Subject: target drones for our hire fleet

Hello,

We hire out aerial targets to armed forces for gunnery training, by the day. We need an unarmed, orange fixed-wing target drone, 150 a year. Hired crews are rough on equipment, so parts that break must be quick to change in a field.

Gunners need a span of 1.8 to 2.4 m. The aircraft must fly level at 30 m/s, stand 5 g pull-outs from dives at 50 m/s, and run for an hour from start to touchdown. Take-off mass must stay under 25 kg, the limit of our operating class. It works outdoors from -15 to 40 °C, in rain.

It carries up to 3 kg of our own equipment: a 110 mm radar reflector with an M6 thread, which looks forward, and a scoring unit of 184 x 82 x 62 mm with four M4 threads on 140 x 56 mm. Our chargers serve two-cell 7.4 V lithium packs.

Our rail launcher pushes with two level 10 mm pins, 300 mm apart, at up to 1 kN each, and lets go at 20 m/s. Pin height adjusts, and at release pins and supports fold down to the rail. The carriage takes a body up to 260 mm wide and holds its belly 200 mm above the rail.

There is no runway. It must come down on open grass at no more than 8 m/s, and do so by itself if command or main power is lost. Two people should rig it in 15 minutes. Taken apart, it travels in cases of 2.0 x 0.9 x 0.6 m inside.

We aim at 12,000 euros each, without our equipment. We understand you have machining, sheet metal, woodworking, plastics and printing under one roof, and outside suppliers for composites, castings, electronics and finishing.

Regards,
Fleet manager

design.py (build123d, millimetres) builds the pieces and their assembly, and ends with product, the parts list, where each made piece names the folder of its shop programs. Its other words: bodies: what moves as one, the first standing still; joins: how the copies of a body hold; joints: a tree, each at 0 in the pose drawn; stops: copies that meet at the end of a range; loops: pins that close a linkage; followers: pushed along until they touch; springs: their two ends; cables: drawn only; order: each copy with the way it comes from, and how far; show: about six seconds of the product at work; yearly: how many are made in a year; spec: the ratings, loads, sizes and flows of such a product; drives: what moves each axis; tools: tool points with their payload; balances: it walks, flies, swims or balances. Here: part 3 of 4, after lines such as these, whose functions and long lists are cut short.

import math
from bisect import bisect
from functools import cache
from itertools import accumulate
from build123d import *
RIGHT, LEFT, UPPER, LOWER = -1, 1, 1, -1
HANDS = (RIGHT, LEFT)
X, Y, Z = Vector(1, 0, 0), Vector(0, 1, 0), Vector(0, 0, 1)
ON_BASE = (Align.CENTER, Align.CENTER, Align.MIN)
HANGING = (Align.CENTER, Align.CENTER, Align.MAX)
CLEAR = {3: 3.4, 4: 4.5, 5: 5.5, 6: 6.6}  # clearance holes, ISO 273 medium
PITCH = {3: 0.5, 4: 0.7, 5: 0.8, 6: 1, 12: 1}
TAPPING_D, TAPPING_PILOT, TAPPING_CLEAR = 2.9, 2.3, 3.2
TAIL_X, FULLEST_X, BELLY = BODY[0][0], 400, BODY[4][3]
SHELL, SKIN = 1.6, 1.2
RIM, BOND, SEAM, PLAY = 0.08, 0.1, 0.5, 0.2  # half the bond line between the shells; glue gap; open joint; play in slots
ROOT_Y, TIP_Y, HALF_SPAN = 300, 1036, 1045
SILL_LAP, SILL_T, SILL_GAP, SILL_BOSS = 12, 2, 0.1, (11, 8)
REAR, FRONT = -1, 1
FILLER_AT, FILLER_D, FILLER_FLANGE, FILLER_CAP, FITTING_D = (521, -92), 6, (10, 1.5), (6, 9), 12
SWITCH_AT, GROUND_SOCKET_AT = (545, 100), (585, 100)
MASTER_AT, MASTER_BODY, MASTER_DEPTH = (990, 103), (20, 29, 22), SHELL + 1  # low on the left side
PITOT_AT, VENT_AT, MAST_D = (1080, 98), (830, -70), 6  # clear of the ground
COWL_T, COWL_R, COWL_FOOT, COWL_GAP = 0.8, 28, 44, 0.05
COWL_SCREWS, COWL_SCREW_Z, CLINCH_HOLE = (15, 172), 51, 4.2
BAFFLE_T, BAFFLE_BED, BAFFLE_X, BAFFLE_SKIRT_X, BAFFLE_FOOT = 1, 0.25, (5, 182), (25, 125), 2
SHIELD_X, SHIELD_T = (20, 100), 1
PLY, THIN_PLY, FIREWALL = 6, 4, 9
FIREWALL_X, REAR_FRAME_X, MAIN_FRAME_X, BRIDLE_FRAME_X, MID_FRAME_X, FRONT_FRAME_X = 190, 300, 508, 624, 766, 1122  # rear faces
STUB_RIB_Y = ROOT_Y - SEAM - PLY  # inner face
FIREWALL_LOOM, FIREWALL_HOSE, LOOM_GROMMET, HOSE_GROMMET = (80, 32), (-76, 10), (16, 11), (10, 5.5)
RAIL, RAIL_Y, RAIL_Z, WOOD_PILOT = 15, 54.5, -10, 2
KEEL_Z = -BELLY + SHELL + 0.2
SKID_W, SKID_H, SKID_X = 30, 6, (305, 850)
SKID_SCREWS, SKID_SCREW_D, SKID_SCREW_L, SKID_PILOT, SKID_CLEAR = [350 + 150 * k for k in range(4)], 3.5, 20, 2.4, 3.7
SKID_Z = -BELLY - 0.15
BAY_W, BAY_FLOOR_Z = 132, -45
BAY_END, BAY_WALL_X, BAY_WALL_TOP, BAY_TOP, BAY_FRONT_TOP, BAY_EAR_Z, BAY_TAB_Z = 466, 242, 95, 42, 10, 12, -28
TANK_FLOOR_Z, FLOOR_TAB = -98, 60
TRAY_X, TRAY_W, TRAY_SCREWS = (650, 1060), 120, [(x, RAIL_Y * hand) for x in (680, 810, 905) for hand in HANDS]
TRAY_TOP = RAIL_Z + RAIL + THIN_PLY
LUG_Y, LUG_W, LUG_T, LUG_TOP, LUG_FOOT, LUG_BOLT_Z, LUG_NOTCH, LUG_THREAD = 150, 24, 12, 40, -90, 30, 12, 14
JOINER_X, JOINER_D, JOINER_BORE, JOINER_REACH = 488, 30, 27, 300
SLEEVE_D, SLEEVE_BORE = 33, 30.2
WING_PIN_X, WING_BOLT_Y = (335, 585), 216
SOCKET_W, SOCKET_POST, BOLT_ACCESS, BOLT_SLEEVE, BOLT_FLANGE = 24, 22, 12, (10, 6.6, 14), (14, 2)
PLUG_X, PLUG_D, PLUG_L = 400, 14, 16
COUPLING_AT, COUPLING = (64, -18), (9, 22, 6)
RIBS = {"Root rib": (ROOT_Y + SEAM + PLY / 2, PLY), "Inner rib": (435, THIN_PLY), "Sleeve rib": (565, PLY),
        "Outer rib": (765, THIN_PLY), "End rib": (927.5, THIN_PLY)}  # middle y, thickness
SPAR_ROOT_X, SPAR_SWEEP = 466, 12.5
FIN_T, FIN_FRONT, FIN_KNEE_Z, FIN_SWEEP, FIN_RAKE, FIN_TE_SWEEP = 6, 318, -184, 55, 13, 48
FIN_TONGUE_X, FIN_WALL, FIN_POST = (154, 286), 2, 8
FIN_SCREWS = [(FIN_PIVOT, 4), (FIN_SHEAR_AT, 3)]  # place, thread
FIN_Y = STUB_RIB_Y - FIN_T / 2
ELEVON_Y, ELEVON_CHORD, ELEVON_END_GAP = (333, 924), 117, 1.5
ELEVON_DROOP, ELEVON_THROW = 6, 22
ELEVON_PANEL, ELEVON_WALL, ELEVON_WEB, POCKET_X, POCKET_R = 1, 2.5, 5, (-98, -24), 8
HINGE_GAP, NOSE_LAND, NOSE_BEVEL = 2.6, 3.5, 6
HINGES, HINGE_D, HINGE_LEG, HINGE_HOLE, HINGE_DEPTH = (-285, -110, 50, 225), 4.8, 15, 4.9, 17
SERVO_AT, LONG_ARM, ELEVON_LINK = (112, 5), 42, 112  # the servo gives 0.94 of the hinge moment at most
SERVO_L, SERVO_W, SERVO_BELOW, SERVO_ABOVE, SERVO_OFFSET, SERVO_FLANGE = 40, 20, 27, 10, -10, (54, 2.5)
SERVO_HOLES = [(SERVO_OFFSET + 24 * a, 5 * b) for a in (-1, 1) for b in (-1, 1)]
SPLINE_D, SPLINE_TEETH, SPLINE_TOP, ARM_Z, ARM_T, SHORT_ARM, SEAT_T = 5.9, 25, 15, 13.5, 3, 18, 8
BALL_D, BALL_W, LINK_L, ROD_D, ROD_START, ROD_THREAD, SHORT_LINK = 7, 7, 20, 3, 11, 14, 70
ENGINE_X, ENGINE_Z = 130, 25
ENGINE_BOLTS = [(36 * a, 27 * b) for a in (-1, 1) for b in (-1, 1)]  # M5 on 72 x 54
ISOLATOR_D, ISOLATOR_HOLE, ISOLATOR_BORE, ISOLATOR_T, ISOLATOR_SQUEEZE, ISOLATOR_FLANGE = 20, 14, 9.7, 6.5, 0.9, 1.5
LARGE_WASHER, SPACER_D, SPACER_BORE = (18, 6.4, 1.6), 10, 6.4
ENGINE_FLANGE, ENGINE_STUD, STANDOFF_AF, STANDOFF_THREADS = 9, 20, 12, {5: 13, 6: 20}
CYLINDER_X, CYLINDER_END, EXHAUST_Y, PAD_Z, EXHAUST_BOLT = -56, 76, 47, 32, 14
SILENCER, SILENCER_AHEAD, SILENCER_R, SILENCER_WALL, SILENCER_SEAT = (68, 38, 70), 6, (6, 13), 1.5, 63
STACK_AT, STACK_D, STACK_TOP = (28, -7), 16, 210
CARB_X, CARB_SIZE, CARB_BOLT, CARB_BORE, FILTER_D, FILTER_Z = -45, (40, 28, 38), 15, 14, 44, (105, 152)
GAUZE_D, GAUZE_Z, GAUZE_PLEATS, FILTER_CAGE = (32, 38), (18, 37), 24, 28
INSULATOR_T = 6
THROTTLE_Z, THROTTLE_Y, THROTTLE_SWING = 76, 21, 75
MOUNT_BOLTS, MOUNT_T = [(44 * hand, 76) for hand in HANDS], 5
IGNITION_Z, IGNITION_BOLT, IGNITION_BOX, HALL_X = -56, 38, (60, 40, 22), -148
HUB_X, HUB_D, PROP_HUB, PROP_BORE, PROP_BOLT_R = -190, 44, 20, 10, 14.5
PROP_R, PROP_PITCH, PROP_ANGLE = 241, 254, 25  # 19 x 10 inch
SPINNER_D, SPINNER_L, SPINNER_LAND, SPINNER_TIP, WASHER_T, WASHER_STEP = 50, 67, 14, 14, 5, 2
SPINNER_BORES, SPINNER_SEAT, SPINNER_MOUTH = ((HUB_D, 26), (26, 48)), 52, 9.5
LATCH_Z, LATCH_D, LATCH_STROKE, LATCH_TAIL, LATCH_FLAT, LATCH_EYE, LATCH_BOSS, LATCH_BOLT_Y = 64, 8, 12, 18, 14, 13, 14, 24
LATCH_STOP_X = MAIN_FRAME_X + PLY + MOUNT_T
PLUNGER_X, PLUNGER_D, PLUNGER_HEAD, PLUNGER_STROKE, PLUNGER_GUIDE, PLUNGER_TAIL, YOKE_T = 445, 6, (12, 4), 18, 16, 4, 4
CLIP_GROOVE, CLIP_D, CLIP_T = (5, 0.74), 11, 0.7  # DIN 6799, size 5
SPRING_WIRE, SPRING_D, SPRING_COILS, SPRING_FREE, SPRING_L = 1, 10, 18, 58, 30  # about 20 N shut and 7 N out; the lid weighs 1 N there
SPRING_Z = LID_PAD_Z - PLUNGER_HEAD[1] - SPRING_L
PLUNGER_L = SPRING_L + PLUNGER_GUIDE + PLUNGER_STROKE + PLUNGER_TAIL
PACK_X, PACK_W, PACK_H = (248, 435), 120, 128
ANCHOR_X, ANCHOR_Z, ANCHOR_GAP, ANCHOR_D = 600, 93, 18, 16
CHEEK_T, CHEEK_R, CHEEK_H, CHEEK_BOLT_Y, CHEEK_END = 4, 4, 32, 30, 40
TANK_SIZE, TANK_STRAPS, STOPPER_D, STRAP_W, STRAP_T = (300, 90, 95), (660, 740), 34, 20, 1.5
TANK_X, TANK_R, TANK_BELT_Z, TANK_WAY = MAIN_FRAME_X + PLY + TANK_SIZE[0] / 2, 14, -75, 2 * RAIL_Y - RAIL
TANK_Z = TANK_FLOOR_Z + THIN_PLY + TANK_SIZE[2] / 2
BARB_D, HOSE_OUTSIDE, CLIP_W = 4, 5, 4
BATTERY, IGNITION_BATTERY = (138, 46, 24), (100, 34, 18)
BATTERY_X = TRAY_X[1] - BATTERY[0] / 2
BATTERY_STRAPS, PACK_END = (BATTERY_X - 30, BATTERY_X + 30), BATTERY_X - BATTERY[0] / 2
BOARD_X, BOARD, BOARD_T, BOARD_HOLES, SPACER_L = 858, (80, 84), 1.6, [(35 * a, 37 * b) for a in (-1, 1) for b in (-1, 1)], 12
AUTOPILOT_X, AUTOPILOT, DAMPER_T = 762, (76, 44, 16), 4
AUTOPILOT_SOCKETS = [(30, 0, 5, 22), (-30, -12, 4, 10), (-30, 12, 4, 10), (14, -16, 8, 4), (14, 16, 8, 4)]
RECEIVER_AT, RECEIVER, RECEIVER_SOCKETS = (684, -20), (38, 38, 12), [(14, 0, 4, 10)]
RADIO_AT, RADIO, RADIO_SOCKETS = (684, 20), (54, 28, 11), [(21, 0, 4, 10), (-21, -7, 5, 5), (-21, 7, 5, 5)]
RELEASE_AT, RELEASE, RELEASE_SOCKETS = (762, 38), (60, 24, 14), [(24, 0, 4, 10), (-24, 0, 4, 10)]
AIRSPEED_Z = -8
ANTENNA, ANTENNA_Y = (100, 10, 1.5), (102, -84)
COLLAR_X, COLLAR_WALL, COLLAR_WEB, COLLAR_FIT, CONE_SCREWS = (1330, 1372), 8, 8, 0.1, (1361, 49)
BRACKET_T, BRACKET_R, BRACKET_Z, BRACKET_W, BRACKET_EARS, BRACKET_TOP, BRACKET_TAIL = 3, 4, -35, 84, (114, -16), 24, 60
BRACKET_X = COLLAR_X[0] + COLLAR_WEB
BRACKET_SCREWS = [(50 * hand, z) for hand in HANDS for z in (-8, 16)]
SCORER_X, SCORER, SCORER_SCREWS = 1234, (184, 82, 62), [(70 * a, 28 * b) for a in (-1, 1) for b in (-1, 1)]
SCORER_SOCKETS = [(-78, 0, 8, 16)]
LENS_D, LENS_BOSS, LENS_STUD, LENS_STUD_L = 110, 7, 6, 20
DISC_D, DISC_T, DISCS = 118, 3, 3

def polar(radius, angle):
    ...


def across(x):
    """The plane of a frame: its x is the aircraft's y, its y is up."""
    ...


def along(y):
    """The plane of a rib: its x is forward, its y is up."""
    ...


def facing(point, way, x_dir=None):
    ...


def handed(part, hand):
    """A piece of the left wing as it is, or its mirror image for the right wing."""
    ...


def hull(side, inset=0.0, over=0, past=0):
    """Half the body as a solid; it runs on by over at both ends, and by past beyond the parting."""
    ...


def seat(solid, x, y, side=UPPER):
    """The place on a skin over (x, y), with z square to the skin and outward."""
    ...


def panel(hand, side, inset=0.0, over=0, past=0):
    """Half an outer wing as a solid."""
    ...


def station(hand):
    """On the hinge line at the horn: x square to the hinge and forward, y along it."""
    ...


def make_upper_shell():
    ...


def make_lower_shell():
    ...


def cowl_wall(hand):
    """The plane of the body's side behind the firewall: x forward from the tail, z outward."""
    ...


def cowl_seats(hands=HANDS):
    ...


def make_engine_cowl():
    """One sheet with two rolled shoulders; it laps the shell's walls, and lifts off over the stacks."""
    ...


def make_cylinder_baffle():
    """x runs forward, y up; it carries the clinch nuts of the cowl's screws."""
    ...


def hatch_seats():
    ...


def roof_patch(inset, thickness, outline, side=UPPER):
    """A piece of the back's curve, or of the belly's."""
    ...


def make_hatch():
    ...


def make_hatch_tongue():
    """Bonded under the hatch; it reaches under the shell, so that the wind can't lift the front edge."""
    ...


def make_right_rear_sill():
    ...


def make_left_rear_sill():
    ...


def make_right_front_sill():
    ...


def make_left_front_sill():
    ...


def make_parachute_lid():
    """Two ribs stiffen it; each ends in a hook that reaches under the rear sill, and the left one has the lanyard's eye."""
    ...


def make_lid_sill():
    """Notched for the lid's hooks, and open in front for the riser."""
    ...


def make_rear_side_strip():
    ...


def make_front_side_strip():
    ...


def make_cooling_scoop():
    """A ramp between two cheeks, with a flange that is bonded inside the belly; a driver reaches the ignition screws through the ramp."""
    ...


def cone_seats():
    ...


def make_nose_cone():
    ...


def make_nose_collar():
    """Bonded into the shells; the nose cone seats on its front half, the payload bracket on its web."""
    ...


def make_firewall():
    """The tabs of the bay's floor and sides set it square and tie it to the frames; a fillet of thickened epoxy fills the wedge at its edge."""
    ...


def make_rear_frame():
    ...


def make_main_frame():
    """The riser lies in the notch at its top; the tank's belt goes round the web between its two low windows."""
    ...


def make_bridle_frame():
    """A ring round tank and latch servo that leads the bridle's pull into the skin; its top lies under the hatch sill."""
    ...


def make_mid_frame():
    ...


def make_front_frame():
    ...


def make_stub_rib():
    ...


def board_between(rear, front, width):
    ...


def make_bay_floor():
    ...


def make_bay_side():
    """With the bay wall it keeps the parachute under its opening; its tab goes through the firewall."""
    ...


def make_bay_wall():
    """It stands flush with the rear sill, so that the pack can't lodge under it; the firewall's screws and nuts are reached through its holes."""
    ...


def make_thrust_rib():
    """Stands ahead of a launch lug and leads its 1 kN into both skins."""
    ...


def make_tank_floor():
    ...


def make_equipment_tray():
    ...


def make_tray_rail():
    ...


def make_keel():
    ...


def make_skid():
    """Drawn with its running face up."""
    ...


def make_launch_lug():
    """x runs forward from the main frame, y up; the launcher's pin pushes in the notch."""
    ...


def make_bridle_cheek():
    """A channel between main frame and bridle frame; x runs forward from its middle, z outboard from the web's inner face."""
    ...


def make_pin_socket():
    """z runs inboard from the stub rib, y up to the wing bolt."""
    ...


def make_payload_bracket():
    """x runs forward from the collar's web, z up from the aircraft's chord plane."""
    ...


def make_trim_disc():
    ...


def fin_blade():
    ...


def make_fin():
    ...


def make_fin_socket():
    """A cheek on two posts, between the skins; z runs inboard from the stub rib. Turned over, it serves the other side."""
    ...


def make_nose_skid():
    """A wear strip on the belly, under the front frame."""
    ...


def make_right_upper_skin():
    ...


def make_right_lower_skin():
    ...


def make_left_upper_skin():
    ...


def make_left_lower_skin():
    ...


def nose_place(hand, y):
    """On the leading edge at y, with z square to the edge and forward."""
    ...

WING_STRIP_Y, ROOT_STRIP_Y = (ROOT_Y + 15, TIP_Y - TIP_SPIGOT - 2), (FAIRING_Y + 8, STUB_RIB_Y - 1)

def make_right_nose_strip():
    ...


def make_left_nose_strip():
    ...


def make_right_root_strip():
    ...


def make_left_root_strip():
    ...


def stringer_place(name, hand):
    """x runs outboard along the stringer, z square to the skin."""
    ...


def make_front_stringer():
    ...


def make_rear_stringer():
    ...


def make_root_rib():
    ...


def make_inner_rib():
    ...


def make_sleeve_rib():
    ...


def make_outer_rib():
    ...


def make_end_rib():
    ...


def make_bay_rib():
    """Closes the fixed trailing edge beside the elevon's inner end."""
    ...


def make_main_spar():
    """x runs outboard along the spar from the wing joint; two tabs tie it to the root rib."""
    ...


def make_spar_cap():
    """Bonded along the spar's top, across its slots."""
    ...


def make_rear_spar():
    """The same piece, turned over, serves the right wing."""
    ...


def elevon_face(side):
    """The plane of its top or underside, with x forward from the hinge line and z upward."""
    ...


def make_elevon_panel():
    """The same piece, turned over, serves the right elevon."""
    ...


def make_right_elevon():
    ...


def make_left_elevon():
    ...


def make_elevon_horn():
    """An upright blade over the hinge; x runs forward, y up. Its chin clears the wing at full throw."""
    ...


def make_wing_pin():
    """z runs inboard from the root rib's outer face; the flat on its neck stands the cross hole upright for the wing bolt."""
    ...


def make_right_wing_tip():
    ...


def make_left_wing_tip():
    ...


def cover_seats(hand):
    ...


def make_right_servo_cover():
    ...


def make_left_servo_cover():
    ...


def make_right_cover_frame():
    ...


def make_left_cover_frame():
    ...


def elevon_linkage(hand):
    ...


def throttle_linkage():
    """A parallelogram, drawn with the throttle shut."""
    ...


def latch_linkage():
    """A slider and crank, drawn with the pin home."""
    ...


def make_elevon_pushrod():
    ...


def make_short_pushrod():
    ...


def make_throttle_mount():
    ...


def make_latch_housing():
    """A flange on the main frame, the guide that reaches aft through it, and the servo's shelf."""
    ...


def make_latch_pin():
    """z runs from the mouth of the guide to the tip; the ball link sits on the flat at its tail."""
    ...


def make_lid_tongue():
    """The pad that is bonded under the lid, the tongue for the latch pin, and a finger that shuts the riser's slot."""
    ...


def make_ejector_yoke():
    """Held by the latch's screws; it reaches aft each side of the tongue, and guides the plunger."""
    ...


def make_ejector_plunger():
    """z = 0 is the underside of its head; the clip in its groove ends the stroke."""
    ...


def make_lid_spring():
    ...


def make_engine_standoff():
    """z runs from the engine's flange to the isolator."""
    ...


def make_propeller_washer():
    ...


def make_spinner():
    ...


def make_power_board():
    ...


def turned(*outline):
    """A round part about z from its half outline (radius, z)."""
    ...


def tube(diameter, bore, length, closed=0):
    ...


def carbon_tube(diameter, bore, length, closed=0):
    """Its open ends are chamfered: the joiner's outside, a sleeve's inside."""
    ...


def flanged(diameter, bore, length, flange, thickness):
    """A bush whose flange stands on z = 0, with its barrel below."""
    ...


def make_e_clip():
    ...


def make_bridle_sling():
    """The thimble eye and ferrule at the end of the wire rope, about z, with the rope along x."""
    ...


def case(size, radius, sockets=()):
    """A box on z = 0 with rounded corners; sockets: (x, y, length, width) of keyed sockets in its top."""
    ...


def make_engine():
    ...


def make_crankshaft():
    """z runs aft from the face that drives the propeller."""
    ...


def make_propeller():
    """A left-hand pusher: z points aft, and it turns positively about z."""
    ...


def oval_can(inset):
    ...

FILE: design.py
def silencer(hand):
    """Two drawn oval cups with a welded seam; the screws lie sunk in tubes that pass through it."""
    stack, outside, room = STACK_TOP - ENGINE_Z - PAD_Z, oval_can(0), oval_can(SILENCER_WALL)
    length, width, height = SILENCER
    with BuildPart() as part:
        add(outside)
        with BuildSketch(Plane.XY.offset(height - SILENCER_R[1] - 5)):
            with Locations((SILENCER_AHEAD, 0)):
                SlotOverall(length + 1.6, width + 1.6)
        extrude(amount=2.5)
        add(room, mode=Mode.SUBTRACT)
        with Locations((*STACK_AT, 20)):
            Cylinder(STACK_D / 2, stack - 20, align=ON_BASE)
            Cylinder(STACK_D / 2 - SILENCER_WALL, stack, align=ON_BASE, mode=Mode.SUBTRACT)
        Cylinder(7, 4, align=ON_BASE, mode=Mode.SUBTRACT)
        with GridLocations(2 * EXHAUST_BOLT, 0, 2, 1):
            Cylinder(4.5, SILENCER_SEAT, align=ON_BASE)
            with Locations((0, 0, SILENCER_SEAT - 2)):
                Cylinder(6.5, height - SILENCER_SEAT + 2.5, align=ON_BASE)
            with Locations((0, 0, SILENCER_SEAT)):
                Cylinder(5, height, align=ON_BASE, mode=Mode.SUBTRACT)
            Cylinder(CLEAR[5] / 2, height, align=ON_BASE, mode=Mode.SUBTRACT)
    return handed(part.part, hand)


def make_carburettor():
    shaft_z, neck = THROTTLE_Z - ENGINE_Z - PAD_Z, FILTER_Z[0] - ENGINE_Z - PAD_Z
    with BuildPart() as part:
        add(case(CARB_SIZE, 4))
        Cylinder(10, neck + 8, align=ON_BASE)
        with Locations(facing((15, -8, 12), X)):
            Cylinder(BARB_D / 2, 15, align=ON_BASE)  # fuel nipple
        with Locations(*(facing((-15, 7 * hand, 12), -X) for hand in HANDS)):
            Cylinder(2.5, 15, align=ON_BASE)  # mixture needles, set through the open tail
        Cylinder(CARB_BORE / 2, neck + 8, align=ON_BASE, mode=Mode.SUBTRACT)
        with GridLocations(2 * CARB_BOLT, 0, 2, 1):
            Cylinder(CLEAR[4] / 2, CARB_SIZE[2], align=ON_BASE, mode=Mode.SUBTRACT)
        with Locations(facing((0, 0, shaft_z), Y)):
            Cylinder(2.03, CARB_SIZE[1], mode=Mode.SUBTRACT)
    return part.part


def make_carburettor_insulator():
    with BuildPart() as part:
        add(case((*CARB_SIZE[:2], INSULATOR_T), 4))
        Cylinder(CARB_BORE / 2, INSULATOR_T, align=ON_BASE, mode=Mode.SUBTRACT)
        with GridLocations(2 * CARB_BOLT, 0, 2, 1):
            Cylinder(CLEAR[4] / 2, INSULATOR_T, align=ON_BASE, mode=Mode.SUBTRACT)
    return part.part


def make_throttle_shaft():
    """Butterfly, shaft along z, and the lever along x."""
    lever_z = THROTTLE_Y - BALL_W / 2 - ARM_T
    with BuildPart() as part:
        with BuildSketch(Plane.XY.offset(lever_z)):
            SlotCenterPoint((SHORT_ARM / 2, 0), (SHORT_ARM, 0), 8)
            with Locations((SHORT_ARM, 0)):
                Circle(ROD_D / 2, mode=Mode.SUBTRACT)
        extrude(amount=ARM_T)
        Cylinder(2, 2 * lever_z)
        with Locations(facing((0, 0, 0), polar(1, THROTTLE_SWING / 2 + 10))):
            Cylinder(CARB_BORE / 2 - 0.1, 0.8)
    return part.part


def make_air_filter():
    """Neck, base, an open cage and a domed cap."""
    height, (low, high) = FILTER_Z[1] - FILTER_Z[0], GAUZE_Z
    base, cage = GAUZE_D[1] / 2 + 1, FILTER_CAGE / 2
    blank = turned((10, 0), (13, 0), (13, 10), (base, low - 4), (base, low), (cage, low), (cage, high), (FILTER_D / 2, high), (FILTER_D / 2, height),
                   (0, height), (0, high), (cage - 2, high), (cage - 2, low), (CARB_BORE / 2, 8), (10, 8))
    with BuildPart() as part:
        add(blank)
        fillet(part.edges().filter_by(GeomType.CIRCLE).sort_by(Axis.Z)[-1], 7)
        with Locations((0, 0, low + 2)):
            with PolarLocations(0, 2, angular_range=180):
                Box(FILTER_D, cage, high - low - 4, align=ON_BASE, mode=Mode.SUBTRACT)
    return part.part


def make_filter_gauze():
    with BuildPart() as part:
        with BuildSketch(Plane.XY.offset(GAUZE_Z[0])):
            Polygon(*(polar(GAUZE_D[k % 2] / 2, 180 * k / GAUZE_PLEATS) for k in range(2 * GAUZE_PLEATS)), align=None)
            Circle(FILTER_CAGE / 2, mode=Mode.SUBTRACT)
        extrude(amount=GAUZE_Z[1] - GAUZE_Z[0])
    return part.part


def make_lower_heat_shield():
    return roof_patch(SHELL + BOND, SHIELD_T, board_between(*SHIELD_X, 2 * BELLY), LOWER)


def make_ignition_box():
    with BuildPart() as part:
        add(case(IGNITION_BOX, 4))
        with BuildSketch():
            SlotCenterToCenter(2 * IGNITION_BOLT, 14)
            with GridLocations(2 * IGNITION_BOLT, 0, 2, 1):
                Circle(CLEAR[3] / 2, mode=Mode.SUBTRACT)
        extrude(amount=3)
    return part.part


def make_servo():
    with BuildPart() as part:
        with Locations((SERVO_OFFSET, 0, -SERVO_BELOW)):
            add(case((SERVO_L, SERVO_W, SERVO_BELOW + SERVO_ABOVE), 1.5))
        with BuildSketch():
            with Locations((SERVO_OFFSET, 0)):
                RectangleRounded(SERVO_FLANGE[0], SERVO_W - 1, 2)
            with Locations(*SERVO_HOLES):
                Circle(TAPPING_CLEAR / 2, mode=Mode.SUBTRACT)
        extrude(amount=SERVO_FLANGE[1])
        with Locations((0, 0, SERVO_ABOVE)):
            Cylinder(SPLINE_D / 2 + 0.05, 10, align=HANGING, mode=Mode.SUBTRACT)
        with Locations((0, 0, 0)):
            Cylinder(6.05, 3.1, align=ON_BASE, mode=Mode.SUBTRACT)
    return part.part


def spline(play=0.0):
    with BuildSketch() as sketch:
        Polygon(*(polar(SPLINE_D / 2 - 0.25 * (k % 2) + play, 180 * k / SPLINE_TEETH) for k in range(2 * SPLINE_TEETH)), align=None)
    return sketch.sketch


def make_servo_output():
    with BuildPart() as part:
        add(turned((0, 0.05), (6, 0.05), (6, 3.05), (SPLINE_D / 2, 3.05), (SPLINE_D / 2, SERVO_ABOVE), (0, SERVO_ABOVE)))
        extrude(Pos(0, 0, SERVO_ABOVE) * spline(), amount=SPLINE_TOP - SERVO_ABOVE)
        with Locations((0, 0, SPLINE_TOP)):
            Cylinder(1.5, 8, align=HANGING, mode=Mode.SUBTRACT)
    return part.part


def servo_arm(length):
    with BuildPart() as part:
        with BuildSketch(Plane.XY.offset(ARM_Z)):
            Polygon((0, -6), (length, -4), (length, 4), (0, 6), align=None)
            with Locations((length, 0)):
                Circle(4)
                Circle(ROD_D / 2, mode=Mode.SUBTRACT)
        extrude(amount=ARM_T)
        with Locations((0, 0, ARM_Z + ARM_T)):
            Cylinder(6, 5.5, align=HANGING)
            Cylinder(1.6, 5.5, align=HANGING, mode=Mode.SUBTRACT)
        extrude(Pos(0, 0, SPLINE_TOP) * spline(0.02), amount=-5, mode=Mode.SUBTRACT)
    return part.part


def make_ball_link():
    with BuildPart() as part:
        Cylinder(5, 4)
        with Locations(facing((LINK_L, 0, 0), -X)):
            Cylinder(2.8, LINK_L - 7, align=ON_BASE)
        Box(8, 5, 3.6, align=(Align.MIN, Align.CENTER, Align.CENTER))
        with Locations(facing((LINK_L, 0, 0), -X)):
            Cylinder(ROD_D / 2, 11, align=ON_BASE, mode=Mode.SUBTRACT)
        Sphere(BALL_D / 2 + 0.03, mode=Mode.SUBTRACT)
    return part.part


def make_link_ball():
    with BuildPart() as part:
        Sphere(BALL_D / 2)
        Cylinder(2.5, BALL_W)
        Cylinder(1.55, BALL_W, mode=Mode.SUBTRACT)
    return part.part


def hinge_half(fork):
    """Half a pinned hinge about z, with its leg along x."""
    with BuildPart() as part:
        Cylinder(HINGE_D / 2 - 0.1, 4.4)
        Box(HINGE_GAP + 1, 3, 3.6, align=(Align.MIN, Align.CENTER, Align.CENTER))
        if fork:
            Box(2 * HINGE_GAP, 8, 1.7, mode=Mode.SUBTRACT)
            Cylinder(0.75, 4.4)
        else:
            Box(8, 8, 1.6, mode=Mode.INTERSECT)
            Cylinder(0.78, 4.4, mode=Mode.SUBTRACT)
        with Locations(facing((HINGE_GAP, 0, 0), X)):
            Cylinder(HINGE_D / 2, HINGE_LEG, align=ON_BASE)
    return part.part


def make_tank():
    length, width, height = TANK_SIZE
    with BuildPart() as room:
        with Locations((0, 0, 1.5)):
            Box(length - 3, width - 3, height - 3, align=ON_BASE)
        fillet(room.edges(), TANK_R - 1.5)
    with BuildPart() as part:
        Box(*TANK_SIZE, align=ON_BASE)
        fillet(part.edges(), TANK_R)
        add(room.part, mode=Mode.SUBTRACT)
        with Locations(facing((length / 2, 0, height / 2), X, Z)):
            Cylinder(STOPPER_D / 2, 12, align=ON_BASE)
            with PolarLocations(9, 3):
                Cylinder(BARB_D / 2, 24, align=ON_BASE)
                Cylinder(1.5, 48, mode=Mode.SUBTRACT)
    return part.part


def strap(outline):
    """A hook-and-loop strap drawn tight round an outline."""
    with BuildPart() as part:
        with BuildSketch():
            add(outline)
            offset(amount=STRAP_T)
            add(outline, mode=Mode.SUBTRACT)
        extrude(amount=STRAP_W / 2, both=True)
    return part.part


def make_tank_strap():
    """Goes round tank, belt and floor."""
    half = [(TANK_SIZE[1] / 2 + STRAP_T, z) for z in (TANK_FLOOR_Z, TANK_BELT_Z + STRAP_W / 2)] + [(TANK_SIZE[1] / 2, TANK_Z + TANK_SIZE[2] / 2)]
    with BuildSketch() as sketch:
        Polygon(*half, *((-y, z) for y, z in half[::-1]), align=None)
        fillet(sketch.vertices().group_by(Axis.Y)[-1], TANK_R)
    return strap(sketch.sketch)


def make_tank_belt():
    """Goes round the tank and through the main frame, against the opening shock."""
    with BuildSketch() as sketch:
        add(board_between(MAIN_FRAME_X, TANK_X + TANK_SIZE[0] / 2, TANK_SIZE[1]))
        fillet(sketch.vertices().group_by(Axis.X)[-1], TANK_R)
    return strap(sketch.sketch)


def make_battery_strap():
    top = TRAY_TOP + BATTERY[2]
    half = [(RAIL_Y + RAIL / 2, RAIL_Z), (RAIL_Y + RAIL / 2, TRAY_TOP - THIN_PLY), (TRAY_W / 2, TRAY_TOP), (BATTERY[1] + 0.5, top), (IGNITION_BATTERY[1] / 2, top + IGNITION_BATTERY[2]),
            (STRAP_W / 2, top + IGNITION_BATTERY[2] + STRAP_T)]
    return strap(Polygon(*half, *((-y, z) for y, z in half[::-1]), align=None, mode=Mode.PRIVATE))


def make_long_strap():
    """Runs fore and aft round packs and tray, against the launch."""
    top = TRAY_TOP + BATTERY[2]
    half = [(BATTERY[0] / 2, TRAY_TOP - THIN_PLY), (BATTERY[0] / 2, top), (IGNITION_BATTERY[0] / 2, top + IGNITION_BATTERY[2])]
    return strap(Polygon(*half, *((-x, z) for x, z in half[::-1]), align=None, mode=Mode.PRIVATE))


def grommet(hole, bore):
    r, lip = hole / 2, 1.2
    return turned((bore / 2, -lip), (r + lip, -lip), (r + lip, 0), (r, 0), (r, FIREWALL), (r + lip, FIREWALL), (r + lip, FIREWALL + lip), (bore / 2, FIREWALL + lip))


def make_parachute():
    with BuildPart() as part:
        Box(PACK_X[1] - PACK_X[0], PACK_W, PACK_H, align=ON_BASE)
        fillet(part.edges(), 22)
    return part.part


def make_radar_lens():
    with BuildPart() as part:
        with Locations((0, 0, LENS_BOSS + LENS_D / 2)):
            Sphere(LENS_D / 2)
        Cylinder(18, 2 * LENS_BOSS, align=ON_BASE)
        Cylinder(3, 15, align=ON_BASE, mode=Mode.SUBTRACT)
    return part.part


def make_scoring_unit():
    with BuildPart() as part:
        add(case(SCORER, 6, SCORER_SOCKETS))
        with Locations(*SCORER_SCREWS):
            Cylinder(2, 10, align=ON_BASE, mode=Mode.SUBTRACT)
    return part.part


def make_wing_connector(plug):
    """z = 0 is the rib's face at the wing joint; a flat keys the plug."""
    with BuildPart() as part:
        Cylinder(PLUG_D / 2, PLUG_L, align=HANGING)
        with BuildSketch():
            Circle(4.5 if plug else 4.65)
            with Locations((0, 7.5 if plug else 7.65)):
                Rectangle(10, 8, mode=Mode.SUBTRACT)
        extrude(amount=8 if plug else -8, mode=Mode.ADD if plug else Mode.SUBTRACT)
    return part.part


def make_pitot_tube():
    with BuildPart() as part:
        add(turned((0, -10), (MAST_D / 2, -10), (MAST_D / 2, 0), (7, 0), (7, 1.5), (MAST_D / 2, 3), (MAST_D / 2, 32), (0, 32)))
        with Locations(facing((0, 0, 28), X)):
            Cylinder(2, 60, align=ON_BASE)
            Cylinder(0.8, 60, align=ON_BASE, mode=Mode.SUBTRACT)
    return part.part


def panel_fitting(*head):
    """A fitting with an M12 x 1 barrel through the skin, and this outline above it."""
    return turned((0, -22), (BARB_D / 2, -22), (BARB_D / 2, -14), (FITTING_D / 2, -14), (FITTING_D / 2, 0), (8.5, 0), (8.5, 1.5), *head)


def make_fuel_filler():
    """A bulkhead nipple with its screw cap on."""
    (flange, thick), (cap, high) = FILLER_FLANGE, FILLER_CAP
    return turned((0, -22), (BARB_D / 2, -22), (BARB_D / 2, -8), (FILLER_D / 2, -8), (FILLER_D / 2, 0), (flange / 2, 0), (flange / 2, thick / 2),
                  (cap / 2, thick), (cap / 2, high - 2), (cap / 4, high), (0, high))


def make_master_switch():
    with BuildPart() as part:
        add(turned((0, -MASTER_DEPTH), (FITTING_D / 2, -MASTER_DEPTH), (FITTING_D / 2, 8), (2, 8), (2.8, 22), (0, 22)))
        with Locations((0, 0, -MASTER_DEPTH)):
            Box(*MASTER_BODY, align=HANGING)
    return part.part


def socketed(blank, across_flats, top):
    with BuildPart() as part:
        add(blank)
        with BuildSketch(Plane.XY.offset(top)):
            RegularPolygon(across_flats / 2, 6, major_radius=False)
        extrude(amount=-0.55 * top, mode=Mode.SUBTRACT)
    return part.part


def cap_screw(d, length):
    head, key = {3: (5.5, 2.5), 4: (7, 3), 5: (8.5, 4), 6: (10, 5)}[d]
    return socketed(turned((0, -length), (d / 2, -length), (d / 2, 0), (head / 2, 0), (head / 2, d), (0, d)), key, d)


def button_screw(d, length):
    r, h, key = {3: (2.85, 1.65, 2), 4: (3.8, 2.2, 2.5)}[d]
    return socketed(turned((0, -length), (d / 2, -length), (d / 2, 0), (r, 0), (r, 0.15 * h), (0.88 * r, 0.45 * h), (0.45 * r, h), (0, h)), key, h)


def tapping_screw(length):
    r = TAPPING_D / 2
    return turned((0, -length), (0.3, -length), (r, 2.3 - length), (r, 0), (2.75, 0), (2.75, 1.4), (1.8, 2.4), (0, 2.4))


def wood_screw(d, length):
    return turned((0, -length), (0.15, -length), (d / 2, 1.2 * d - length), (d / 2, -d / 2), (d, 0), (0, 0))


def insert(d, length):
    return turned((d / 2, 0), (d / 2, -length), (d / 2 + 0.5, -length), (d / 2 + 0.5, 0))


def nut(d, across_flats, height):
    with BuildPart() as part:
        with BuildSketch():
            RegularPolygon(across_flats / 2, 6, major_radius=False)
            Circle(d / 2, mode=Mode.SUBTRACT)
        extrude(amount=height)
    return part.part


# ---------------------------------------------------------------- places

CHORD_HEIGHT = -fin_blade().bounding_box().min.Y
AIR = Location((0, 0, CHORD_HEIGHT))
ELEVON_LINKAGES = [elevon_linkage(hand) for hand in HANDS]
THROTTLE, LATCH = throttle_linkage(), latch_linkage()
LINKAGES = [*ELEVON_LINKAGES, THROTTLE, LATCH]
ELEVONS = {hand: station(hand) * Rot(0, -ELEVON_DROOP, 0) for hand in HANDS}
HUB = facing((ENGINE_X + HUB_X, 0, ENGINE_Z), -X, Y.rotate(Axis.X, PROP_ANGLE))
BOARD_Z = TRAY_TOP + SPACER_L
FITTINGS = [seat(hull(UPPER), *spot) for spot in (FILLER_AT, SWITCH_AT, GROUND_SOCKET_AT)]
PITOT, VENT, MASTER = (seat(hull(LOWER), *spot, LOWER) for spot in (PITOT_AT, VENT_AT, MASTER_AT))

STOPPER = facing((TANK_X + TANK_SIZE[0] / 2, 0, TANK_Z), X, Z)
# The tips of the hose barbs, z outward: the tank's vent, feed and fill tubes, then vent nipple, carburettor and filler
BARBS = [*(STOPPER * Pos(polar(9, 120 * k) + Z * 24) for k in range(3)), VENT * facing((0, 0, -14), -Z),
         facing((ENGINE_X + CARB_X + 30, -8, ENGINE_Z + PAD_Z + 12), X), FITTINGS[0] * facing((0, 0, -22), -Z)]
COUPLINGS = [seat(panel(hand, LOWER), *tuple((station(hand) * Pos(COUPLING_AT[0], hand * COUPLING_AT[1])).position)[:2], LOWER)
             * facing((0, 0, -SKIN - BOND), -Z, X) for hand in HANDS]


def rib_places(y, thickness):
    return [along(hand * y + thickness / 2).location for hand in HANDS]


def spar_place(hand):
    way = polar(1, hand * (90 + SPAR_SWEEP))
    return facing((SPAR_ROOT_X, hand * ROOT_Y, 0), way.cross(Z), way) * Pos(0, 0, -THIN_PLY / 2)


def sunk(places, depth):
    """The same places, so far down their z, and turned over: where a nut goes on."""
    return [place * Pos(0, 0, -depth) * Rot(180, 0, 0) for place in places]


def raised(places, height):
    return [place * Pos(0, 0, height) for place in places]


if __name__ == "__main__":
    def at(places, piece):
        return [AIR * place * piece for place in places]

    engine_bolts = [facing((ENGINE_X, y, ENGINE_Z + z), X) for y, z in ENGINE_BOLTS]
    firewall_bolts = [*(facing((FIREWALL_X - MOUNT_T, *spot), -X) for spot in MOUNT_BOLTS)]
    ignition_bolts = [facing((FIREWALL_X - 3, hand * IGNITION_BOLT, IGNITION_Z), -X) for hand in HANDS]
    latch_bolts = [facing((MAIN_FRAME_X - YOKE_T - 0.8, hand * LATCH_BOLT_Y, LATCH_Z), -X) for hand in HANDS]
    cheek_bolts = [facing((x + way * LARGE_WASHER[2], hand * CHEEK_BOLT_Y, ANCHOR_Z), X * way)
                   for x, way in ((MAIN_FRAME_X, REAR), (BRIDLE_FRAME_X + PLY, FRONT)) for hand in HANDS]
    anchor_bolt = facing((ANCHOR_X, ANCHOR_GAP / 2 + CHEEK_T, ANCHOR_Z), Y)
    plunger = Pos(PLUNGER_X, 0, SPRING_Z + SPRING_L)
    mounts_front, mounts_rear = raised(engine_bolts, FIREWALL_X + FIREWALL - ENGINE_X), sunk(engine_bolts, ENGINE_X - FIREWALL_X)
    lug_bolts = [facing((MAIN_FRAME_X - 1.2, hand * LUG_Y, side * LUG_BOLT_Z), -X) for hand in HANDS for side in (UPPER, LOWER)]
    wing_bolts = [Pos(x, hand * WING_BOLT_Y, SOCKET_POST) for hand in HANDS for x in WING_PIN_X]
    fin_screws, shear_screws = ([facing((x, hand * (STUB_RIB_Y + PLY), z), Y * hand) for hand in HANDS] for (x, z), _ in FIN_SCREWS)
    spacers = [Pos(BOARD_X + x, y, TRAY_TOP) for x, y in BOARD_HOLES]
    bracket_screws = [facing((BRACKET_X, *spot), X) for spot in BRACKET_SCREWS]
    exhausts = {hand: Pos(ENGINE_X + CYLINDER_X, hand * EXHAUST_Y, ENGINE_Z + PAD_Z) for hand in HANDS}
    carburettor = Pos(ENGINE_X + CARB_X, 0, ENGINE_Z + PAD_Z)
    throttle_shaft = facing((ENGINE_X + CARB_X, 0, THROTTLE_Z), Y, THROTTLE["tips"][0] - THROTTLE["pivot"])
    filler_inside = sunk(FITTINGS[:1], SHELL + 0.3)
    stack = BRACKET_T + DISCS * DISC_T
    isolator = flanged(ISOLATOR_HOLE, ISOLATOR_BORE, FIREWALL / 2 - BOND, ISOLATOR_D, ISOLATOR_T + ISOLATOR_SQUEEZE)

    assembly = Compound(children=[
        AIR * make_lower_shell(),  # Lower shell-1
        AIR * make_upper_shell(),  # Upper shell-1
        *at([Rot(180, 0, 0), Location()], make_rear_side_strip()),  # Rear side strip
        *at([Rot(180, 0, 0), Location()], make_front_side_strip()),  # Front side strip
        AIR * nose_place(RIGHT, ROOT_STRIP_Y[0]) * make_right_root_strip(),  # Right root strip-1
        AIR * nose_place(LEFT, ROOT_STRIP_Y[0]) * make_left_root_strip(),  # Left root strip-1
        AIR * make_cooling_scoop(),  # Cooling scoop-1
        AIR * make_nose_cone(),  # Nose cone-1
        AIR * make_nose_collar(),  # Nose collar-1
        *at(cone_seats(), button_screw(3, 8)),  # Nose screw with nylon patch
        *at(raised(cone_seats(), -SHELL - COLLAR_FIT - 0.1), insert(3, 5)),  # Nose insert
        AIR * make_hatch(),  # Hatch-1
        AIR * make_hatch_tongue(),  # Hatch tongue-1
        AIR * make_right_rear_sill(),  # Right rear sill-1
        AIR * make_left_rear_sill(),  # Left rear sill-1
        AIR * make_right_front_sill(),  # Right front sill-1
        AIR * make_left_front_sill(),  # Left front sill-1
        *at(hatch_seats(), button_screw(4, 10)),  # Hatch screw with nylon patch
        *at(raised(hatch_seats(), -SHELL - SILL_GAP - 0.2), insert(4, 6)),  # Hatch insert
        AIR * across(FIREWALL_X).location * make_firewall(),  # Firewall-1
        AIR * facing((FIREWALL_X, *FIREWALL_LOOM), X) * grommet(*LOOM_GROMMET),  # Loom grommet-1
        AIR * facing((FIREWALL_X, *FIREWALL_HOSE), X) * grommet(*HOSE_GROMMET),  # Hose grommet-1
        AIR * across(REAR_FRAME_X).location * make_rear_frame(),  # Rear frame-1
        AIR * across(MAIN_FRAME_X).location * make_main_frame(),  # Main frame-1
        AIR * across(BRIDLE_FRAME_X).location * make_bridle_frame(),  # Bridle frame-1
        AIR * across(MID_FRAME_X).location * make_mid_frame(),  # Mid frame-1
        AIR * across(FRONT_FRAME_X).location * make_front_frame(),  # Front frame-1
        *at(rib_places(STUB_RIB_Y + PLY / 2, PLY), make_stub_rib()),  # Stub rib
        *at([Pos(0, hand * RAIL_Y, RAIL_Z) for hand in HANDS], make_tray_rail()),  # Tray rail
        AIR * Pos(0, 0, BAY_FLOOR_Z) * make_bay_floor(),  # Bay floor-1
        *at(rib_places((BAY_W - THIN_PLY) / 2, THIN_PLY), make_bay_side()),  # Bay side
        AIR * across(BAY_WALL_X).location * make_bay_wall(),  # Bay wall-1
        AIR * Pos(0, 0, TANK_FLOOR_Z) * make_tank_floor(),  # Tank floor-1
        AIR * Pos(0, 0, KEEL_Z) * make_keel(),  # Keel-1
        AIR * Pos(0, 0, SKID_Z) * Rot(180, 0, 0) * make_skid(),  # Skid-1
        *at([facing((x, 0, SKID_Z - SKID_H), -Z) for x in SKID_SCREWS], wood_screw(SKID_SCREW_D, SKID_SCREW_L)),  # Skid screw
        *at([facing((MAIN_FRAME_X + PLY, hand * LUG_Y, 0), -Y, X) for hand in HANDS], make_launch_lug()),  # Launch lug
        *at(lug_bolts, cap_screw(5, 20)),  # Lug screw with thread lock
        *at(raised(lug_bolts, -1.2), tube(15, 5.3, 1.2)),  # Lug washer
        *at(rib_places(LUG_Y, PLY), make_thrust_rib()),  # Thrust rib
        AIR * facing((JOINER_X, SEAM - ROOT_Y, 0), Y) * carbon_tube(SLEEVE_D, SLEEVE_BORE, 2 * (ROOT_Y - SEAM)),  # Carry-through tube-1
        AIR * facing((JOINER_X, -ROOT_Y - JOINER_REACH, 0), Y) * carbon_tube(JOINER_D, JOINER_BORE, 2 * (ROOT_Y + JOINER_REACH)),  # Wing joiner-1
        *at([facing((x, hand * STUB_RIB_Y, 0), Y * -hand, X * hand) for hand in HANDS for x in WING_PIN_X], make_pin_socket()),  # Pin socket
        *at(wing_bolts, flanged(*BOLT_SLEEVE, *BOLT_FLANGE)),  # Bolt sleeve
        *at(raised(wing_bolts, BOLT_FLANGE[1]), cap_screw(6, 30)),  # Wing bolt with nylon patch
        *at([facing((PLUG_X, hand * (ROOT_Y - SEAM), 0), Y * hand, X * -hand) for hand in HANDS], make_wing_connector(False)),  # Wing lead socket
        *at([along(hand * FIN_Y).location for hand in HANDS], make_fin()),  # Fin
        *at([facing((0, hand * STUB_RIB_Y, 0), Y * -hand, X) for hand in HANDS], make_fin_socket()),  # Fin socket
        *at(raised(fin_screws, -PLY - FIN_T - PLAY - FIN_WALL), insert(4, 6)),  # Fin insert
        *at(fin_screws, tube(9, 4.3, 0.8)),  # Fin washer
        *at(raised(fin_screws, 0.8), button_screw(4, 20)),  # Fin screw with nylon patch
        *at(raised(shear_screws, -PLY - FIN_T - PLAY - FIN_WALL), insert(3, 6)),  # Fin front insert
        *at(shear_screws, tube(7, 3.2, 0.5)),  # Fin front washer
        *at(raised(shear_screws, 0.5), cap_screw(3, 20)),  # Fin shear screw
        AIR * make_nose_skid(),  # Nose skid-1

        AIR * make_right_lower_skin(),  # Right lower skin-1
        AIR * make_right_upper_skin(),  # Right upper skin-1
        AIR * make_left_lower_skin(),  # Left lower skin-1
        AIR * make_left_upper_skin(),  # Left upper skin-1
        AIR * nose_place(RIGHT, WING_STRIP_Y[0]) * make_right_nose_strip(),  # Right nose strip-1
        AIR * nose_place(LEFT, WING_STRIP_Y[0]) * make_left_nose_strip(),  # Left nose strip-1
        *at([stringer_place("Front stringer", hand) for hand in HANDS], make_front_stringer()),  # Front stringer
        *at([stringer_place("Rear stringer", hand) for hand in HANDS], make_rear_stringer()),  # Rear stringer
        AIR * make_right_wing_tip(),  # Right wing tip-1
        AIR * make_left_wing_tip(),  # Left wing tip-1
        *at(rib_places(*RIBS["Root rib"]), make_root_rib()),  # Root rib
        *at(rib_places(*RIBS["Inner rib"]), make_inner_rib()),  # Inner rib
        *at(rib_places(*RIBS["Sleeve rib"]), make_sleeve_rib()),  # Sleeve rib
        *at(rib_places(*RIBS["Outer rib"]), make_outer_rib()),  # Outer rib
        *at(rib_places(*RIBS["End rib"]), make_end_rib()),  # End rib
        *at(rib_places(ELEVON_Y[0] - ELEVON_END_GAP - THIN_PLY / 2, THIN_PLY), make_bay_rib()),  # Bay rib
        *at([spar_place(hand) for hand in HANDS], make_main_spar()),  # Main spar
        *at([spar_place(hand) * Pos(0, 0, hand * THIN_PLY) for hand in HANDS], make_spar_cap()),  # Spar cap
        *at([station(RIGHT) * Rot(180, 0, 0), station(LEFT)], make_rear_spar()),  # Rear spar
        *at([facing((JOINER_X, hand * (ROOT_Y + SEAM), 0), Y * hand) for hand in HANDS], carbon_tube(SLEEVE_D, SLEEVE_BORE, JOINER_REACH + 3, 3)),  # Wing sleeve
        *at([facing((x, hand * (ROOT_Y + SEAM + PLY), 0), Y * -hand, X * hand) for hand in HANDS for x in WING_PIN_X], make_wing_pin()),  # Wing pin
        *at([facing((PLUG_X, hand * (ROOT_Y + SEAM), 0), Y * -hand, X * hand) for hand in HANDS], make_wing_connector(True)),  # Wing lead plug
        *at(COUPLINGS, case(COUPLING, 1)),  # Lead coupling
        AIR * ELEVONS[RIGHT] * make_right_elevon(),  # Right elevon-1
        AIR * ELEVONS[LEFT] * make_left_elevon(),  # Left elevon-1
        *at([ELEVONS[hand] * elevon_face(LOWER).location * Pos(0, 0, ELEVON_PANEL / 2) * Rot(90 - 90 * hand, 0, 0) for hand in HANDS], make_elevon_panel()),  # Elevon panel
        *at([ELEVONS[hand] * along(0).location for hand in HANDS], make_elevon_horn()),  # Elevon horn
        *at([station(hand) * facing((0, hand * y, 0), Y, X) for hand in HANDS for y in HINGES], hinge_half(True)),  # Hinge fork
        *at([ELEVONS[hand] * facing((0, hand * y, 0), Y, -X) for hand in HANDS for y in HINGES], hinge_half(False)),  # Hinge tongue
        AIR * make_right_cover_frame(),  # Right cover frame-1
        AIR * make_left_cover_frame(),  # Left cover frame-1
        AIR * make_right_servo_cover(),  # Right servo cover-1
        AIR * make_left_servo_cover(),  # Left servo cover-1
        *at([place for hand in HANDS for place in cover_seats(hand)], tapping_screw(9.5)),  # Cover screw

        *at([link["servo"] for link in LINKAGES], make_servo()),  # Servo
        *at([link["arm"] for link in LINKAGES], make_servo_output()),  # Servo output
        *at([place for link in LINKAGES for place in link["servo screws"]], tapping_screw(9.5)),  # Servo screw
        *at([link["arm"] for link in ELEVON_LINKAGES], servo_arm(LONG_ARM)),  # Long servo arm
        *at([link["arm"] for link in (THROTTLE, LATCH)], servo_arm(SHORT_ARM)),  # Short servo arm
        *at([link["arm screw"] for link in LINKAGES], button_screw(3, 8)),  # Arm screw with thread lock
        *at([link["rod"] for link in ELEVON_LINKAGES], make_elevon_pushrod()),  # Elevon pushrod
        *at([link["rod"] for link in (THROTTLE, LATCH)], make_short_pushrod()),  # Short pushrod
        *at([place for link in LINKAGES for place in link["links"]], make_ball_link()),  # Ball link
        *at([place for link in LINKAGES for place in link["links"]], make_link_ball()),  # Link ball
        *at([place for link in LINKAGES for place in link["ball screws"]], button_screw(3, 10)),  # Ball screw with thread lock
        *at([place for link in LINKAGES for place in link["nuts"]], nut(3, 5.5, 2.4)),  # Pushrod locknut

        AIR * Pos(ENGINE_X, 0, ENGINE_Z) * make_engine(),  # Engine-1
        AIR * HUB * make_crankshaft(),  # Crankshaft-1
        *at(sunk(engine_bolts, ENGINE_FLANGE), turned((0, 0), (0, -ENGINE_STUD), (2.5, -ENGINE_STUD), (2.5, 0))),  # Engine stud with thread lock
        *at(engine_bolts, make_engine_standoff()),  # Engine standoff
        *at([*mounts_rear, *mounts_front], isolator),  # Engine isolator
        *at(raised(mounts_rear, ISOLATOR_T), flanged(SPACER_D, SPACER_BORE, FIREWALL + 2 * ISOLATOR_T, LARGE_WASHER[0], ISOLATOR_FLANGE)),  # Isolator sleeve
        *at(raised(mounts_front, ISOLATOR_T), tube(*LARGE_WASHER)),  # Isolator washer
        *at(raised(mounts_front, ISOLATOR_T + LARGE_WASHER[2]), cap_screw(6, 40)),  # Isolator screw with thread lock
        *at([facing((ENGINE_X + CYLINDER_X + 30, hand * (CYLINDER_END - 4), ENGINE_Z), X) for hand in HANDS], tube(14, 9, 22, 8)),  # Spark plug cap
        AIR * exhausts[RIGHT] * silencer(RIGHT),  # Right silencer-1
        AIR * exhausts[LEFT] * silencer(LEFT),  # Left silencer-1
        *at([exhausts[hand] * Pos(k * EXHAUST_BOLT, 0, SILENCER_SEAT) for hand in HANDS for k in (-1, 1)], cap_screw(5, 70)),  # Silencer screw with thread lock
        AIR * carburettor * Pos(0, 0, -INSULATOR_T) * make_carburettor_insulator(),  # Carburettor insulator-1
        AIR * carburettor * make_carburettor(),  # Carburettor-1
        AIR * throttle_shaft * make_throttle_shaft(),  # Throttle shaft-1
        *at([carburettor * Pos(k * CARB_BOLT, 0, CARB_SIZE[2]) for k in (-1, 1)], cap_screw(4, 50)),  # Carburettor screw with thread lock
        AIR * Pos(ENGINE_X + CARB_X, 0, FILTER_Z[0]) * make_air_filter(),  # Air filter-1
        AIR * Pos(ENGINE_X + CARB_X, 0, FILTER_Z[0]) * make_filter_gauze(),  # Filter gauze-1
        AIR * make_throttle_mount(),  # Throttle mount-1
        *at(firewall_bolts, cap_screw(4, 25)),  # Mount screw
        *at(sunk(firewall_bolts, FIREWALL + MOUNT_T), tube(9, 4.3, 0.8)),  # Mount washer
        *at(sunk(firewall_bolts, FIREWALL + MOUNT_T + 0.8), nut(4, 7, 5)),  # Mount nut
        AIR * facing((FIREWALL_X, 0, IGNITION_Z), -X, Y) * make_ignition_box(),  # Ignition box-1
        *at(ignition_bolts, tapping_screw(9.5)),  # Ignition screw
        AIR * make_engine_cowl(),  # Engine cowl-1
        *at([cowl_wall(hand).location * Pos(-TAIL_X, 0, -SHELL - BAFFLE_BED - BAFFLE_T / 2) * Rot(90 + 90 * hand, 0, 0) for hand in HANDS], make_cylinder_baffle()),  # Cylinder baffle
        *at(sunk(cowl_seats(), SHELL + BAFFLE_BED + BAFFLE_T), flanged(CLINCH_HOLE, 3, 0.9, 6.3, 1.5)),  # Cowl nut
        *at(raised(cowl_seats(), COWL_GAP + COWL_T), button_screw(3, 8)),  # Cowl screw with nylon patch
        AIR * make_lower_heat_shield(),  # Lower heat shield-1
        AIR * HUB * make_propeller(),  # Propeller-1
        AIR * HUB * Pos(0, 0, PROP_HUB) * make_propeller_washer(),  # Propeller washer-1
        *at([HUB * Pos(polar(PROP_BOLT_R, 45 + 90 * k) + Z * (PROP_HUB + WASHER_T)) for k in range(4)], cap_screw(5, 35)),  # Propeller bolt with thread lock
        AIR * HUB * Pos(0, 0, PROP_HUB + WASHER_T - WASHER_STEP) * make_spinner(),  # Spinner-1
        AIR * HUB * Pos(0, 0, PROP_HUB + WASHER_T - WASHER_STEP + SPINNER_SEAT) * cap_screw(5, 55),  # Spinner screw with thread lock-1

        AIR * make_parachute_lid(),  # Parachute lid-1
        AIR * make_lid_sill(),  # Lid sill-1
        AIR * make_lid_tongue(),  # Lid tongue-1
        AIR * make_ejector_yoke(),  # Ejector yoke-1
        AIR * plunger * make_ejector_plunger(),  # Ejector plunger-1
        AIR * plunger * Pos(0, 0, PLUNGER_TAIL - PLUNGER_L - CLIP_T) * make_e_clip(),  # Plunger clip-1
        AIR * Pos(PLUNGER_X, 0, SPRING_Z) * make_lid_spring(),  # Lid spring-1
        AIR * make_latch_housing(),  # Latch housing-1
        AIR * facing((LATCH_STOP_X, 0, LATCH_Z), -X, Z) * make_latch_pin(),  # Latch pin-1
        *at(latch_bolts, cap_screw(4, 16)),  # Latch screw with thread lock
        *at(raised(latch_bolts, -0.8), tube(9, 4.3, 0.8)),  # Latch washer
        *at(raised(latch_bolts, -0.8 - YOKE_T - PLY), insert(4, 6)),  # Latch insert
        AIR * Pos(sum(PACK_X) / 2, 0, BAY_FLOOR_Z + THIN_PLY) * make_parachute(),  # Parachute-1
        *at([facing(((MAIN_FRAME_X + PLY + BRIDLE_FRAME_X) / 2, hand * ANCHOR_GAP / 2, ANCHOR_Z), Y * hand, X) for hand in HANDS], make_bridle_cheek()),  # Bridle cheek
        *at(cheek_bolts, cap_screw(6, 20)),  # Cheek screw
        *at(raised(cheek_bolts, -LARGE_WASHER[2]), tube(*LARGE_WASHER)),  # Cheek washer
        *at([*sunk(cheek_bolts, LARGE_WASHER[2] + PLY + CHEEK_T), *sunk([anchor_bolt], ANCHOR_GAP + 2 * CHEEK_T)], nut(6, 10, 7)),  # Anchor nut
        AIR * anchor_bolt * cap_screw(6, 35),  # Anchor bolt-1
        AIR * facing((ANCHOR_X, -ANCHOR_GAP / 2, ANCHOR_Z), Y) * tube(ANCHOR_D, SPACER_BORE, ANCHOR_GAP),  # Anchor sleeve-1
        AIR * facing((ANCHOR_X, 0, ANCHOR_Z), Y, -X) * make_bridle_sling(),  # Bridle sling-1

        AIR * Pos(TANK_X, 0, TANK_FLOOR_Z + THIN_PLY) * make_tank(),  # Fuel tank-1
        *at([across(x).location for x in TANK_STRAPS], make_tank_strap()),  # Tank strap
        AIR * Pos(0, 0, TANK_BELT_Z) * make_tank_belt(),  # Tank belt-1
        AIR * FITTINGS[0] * make_fuel_filler(),  # Fuel filler-1
        *at(filler_inside, tube(12, 6.4, 1.6)),  # Filler washer
        *at(raised(filler_inside, 1.6), nut(FILLER_D, 10, 3.2)),  # Filler nut
        AIR * FITTINGS[1] * panel_fitting((5, 1.5), (5, 4), (1.5, 4), (2, 12), (0, 12)),  # Ignition switch-1
        AIR * MASTER * make_master_switch(),  # Master switch-1
        AIR * FITTINGS[2] * panel_fitting((6.5, 1.5), (6.5, 4), (4.5, 4), (4.5, -4), (0, -4)),  # Ground power socket-1
        *at([*sunk(FITTINGS[1:], SHELL + 0.8), MASTER], nut(FITTING_D, 18, 6)),  # Panel nut
        AIR * VENT * turned((1.5, -14), (BARB_D / 2, -14), (BARB_D / 2, -5), (MAST_D / 2, -5), (MAST_D / 2, 0), (6, 0), (6, 1.5), (2.5, 5), (1.5, 5)),  # Vent nipple-1
        AIR * PITOT * make_pitot_tube(),  # Pitot tube-1
        *at(raised(BARBS, -CLIP_W - 2), tube(HOSE_OUTSIDE + 1.2, BARB_D, CLIP_W)),  # Hose clip

        AIR * Pos(0, 0, RAIL_Z + RAIL) * make_equipment_tray(),  # Equipment tray-1
        *at([Pos(*spot, TRAY_TOP) for spot in TRAY_SCREWS], tapping_screw(13)),  # Tray screw
        AIR * Pos(BOARD_X, 0, BOARD_Z) * make_power_board(),  # Power board-1
        *at(spacers, nut(3, 5.5, SPACER_L)),  # Board spacer
        *at(raised(spacers, SPACER_L + BOARD_T), button_screw(3, 8)),  # Board screw with thread lock
        *at(sunk(spacers, THIN_PLY), button_screw(3, 8)),  # Spacer screw with thread lock
        AIR * Pos(AUTOPILOT_X, 0, TRAY_TOP) * case((*AUTOPILOT[:2], DAMPER_T), 4),  # Autopilot damper-1
        AIR * Pos(AUTOPILOT_X, 0, TRAY_TOP + DAMPER_T) * case(AUTOPILOT, 4, AUTOPILOT_SOCKETS),  # Autopilot-1
        AIR * Pos(*RECEIVER_AT, TRAY_TOP) * case(RECEIVER, 8, RECEIVER_SOCKETS),  # Satellite receiver-1
        AIR * Pos(*RADIO_AT, TRAY_TOP) * case(RADIO, 2, RADIO_SOCKETS),  # Radio-1
        AIR * Pos(*RELEASE_AT, TRAY_TOP) * case(RELEASE, 2, RELEASE_SOCKETS),  # Release unit-1
        AIR * facing((FRONT_FRAME_X, 0, AIRSPEED_Z), -X, Y) * case((26, 18, 10), 2, [(-6, 0, 8, 4)]),  # Airspeed sensor-1
        *at([facing((x, y, 0), -X, Z) for x, y in zip((MID_FRAME_X, FRONT_FRAME_X), ANTENNA_Y)], case(ANTENNA, 2)),  # Antenna
        *at([Pos(BATTERY_X, hand * (BATTERY[1] + 1) / 2, TRAY_TOP) for hand in HANDS], case(BATTERY, 3)),  # Flight battery
        AIR * Pos(BATTERY_X, 0, TRAY_TOP + BATTERY[2]) * case(IGNITION_BATTERY, 3),  # Ignition battery-1
        *at([across(x).location for x in BATTERY_STRAPS], make_battery_strap()),  # Battery strap
        AIR * Pos(BATTERY_X, 0, 0) * along(0).location * make_long_strap(),  # Long strap-1

        AIR * Pos(BRACKET_X, 0, 0) * make_payload_bracket(),  # Payload bracket-1
        *at([across(BRACKET_X + BRACKET_T + k * DISC_T).location for k in range(DISCS)], make_trim_disc()),  # Trim disc
        *at(raised(bracket_screws, stack), button_screw(4, 20)),  # Bracket screw with thread lock
        *at(bracket_screws, insert(4, 6)),  # Bracket insert
        AIR * facing((BRACKET_X, 0, 0), X) * turned((0, 0), (LENS_STUD / 2, 0), (LENS_STUD / 2, LENS_STUD_L), (0, LENS_STUD_L)),  # Lens stud-1
        AIR * facing((BRACKET_X + stack, 0, 0), X) * make_radar_lens(),  # Radar lens-1
        AIR * Pos(SCORER_X, 0, BRACKET_Z + BRACKET_T) * make_scoring_unit(),  # Scoring unit-1
        *at([facing((SCORER_X + x, y, BRACKET_Z), -Z) for x, y in SCORER_SCREWS], button_screw(4, 10)),  # Scoring unit screw with thread lock
    ])


# ---------------------------------------------------------------- the product

ORANGE, BLACK = "#ff8214 paint", "black plastic"
ENGINE = "two-stroke petrol aero motor, 40 cm3 opposed twin, 3.5 kW at 8000 rpm, with Hall sensor as encoder"
CARBURETTOR = "diaphragm carburettor, 14 mm butterfly"
AIR_FILTER = "wire gauze air filter with a clip on its 20 mm neck"
SERVO = "standard servo 7.4 V, 2.5 N m, 3 A stall, steel gears 300:1, two ball bearings, potentiometer"
HEAT_MAT = "self-adhesive heat shield mat 1 mm, aluminium on glass cloth, cut to fit"
BALL_LINK, HINGE = "ball link M3", "pinned hinge point 4.8 mm"


def made(material, finish, *names):
    return {name: {"folder": name.lower().replace(" ", "_"), "material": material, "finish": finish} for name in names}


def standard(what, *names):
    return {name: {"bought": what} for name in names}


def stainless(what, *names, finish="stainless steel"):
    """A2 screws, for the weather side of the skin."""
    return {name: {"bought": what, "material": STEEL, "finish": finish} for name in names}


def bought(what, material, finish, grams, *threads, **more):
    return {"bought": what, "material": material, "finish": finish, "grams": grams, **({"threads": list(threads)} if threads else {}), **more}


def thread(male, d, start, end):
    return {"male": male, "d": d, "pitch": PITCH[d], "from": list(start), "to": list(end)}


def copies(name, *numbers):
    return [f"{name}-{k}" for k in numbers]


def all_of(name, count, first=1):
    return copies(name, *range(first, first + count))


def world(point):
    return [round(v, 3) for v in Vector(point) + Z * CHORD_HEIGHT]


def put(names, way=None, travel=40, **more):
    step = {"put": [names] if isinstance(names, str) else names, **more}
    return {**step, "from": [round(v, 5) for v in way], "travel": travel} if way else step


def each(name, places, travel=20, first=1):
    """One step for each copy, along the z of its own place."""
    return [put(f"{name}-{k}", place.z_axis.direction, travel) for k, place in enumerate(places, first)]


def group(name, *steps_of_it):
    return {"group": name, "steps": list(steps_of_it)}


def joined(how, name, *others):
    return [[name, other, how] for other in others]


def cable(d, finish, *points, start="airframe"):
    points = [Vector(p) for p in points]
    ways = [(points[min(k + 1, len(points) - 1)] - p).normalized() + (p - points[max(k - 1, 0)]).normalized() if 0 < k < len(points) - 1
            else points[max(k, 1)] - points[max(k, 1) - 1] for k, p in enumerate(points)]
    return {"d": d, "finish": finish, "through": [["airframe" if k else start, world(p), [round(v, 3) for v in way.normalized()]]
                                                  for k, (p, way) in enumerate(zip(points, ways))]}


ALU, STEEL = "aluminium 6061-T6", "stainless steel 304"
PANEL_THREAD = thread(True, FITTING_D, (0, 0, 0), (0, 0, -14))
PIECES = {
    **made("ABS", ORANGE, "Lower shell", "Upper shell", "Hatch", "Nose cone", "Right lower skin", "Right upper skin", "Left lower skin", "Left upper skin"),
    **made("ABS", "white plastic", "Right nose strip", "Left nose strip"),
    **made("PA12", ORANGE, "Parachute lid", "Lid tongue", "Cooling scoop", "Right wing tip", "Left wing tip", "Right servo cover", "Left servo cover"),
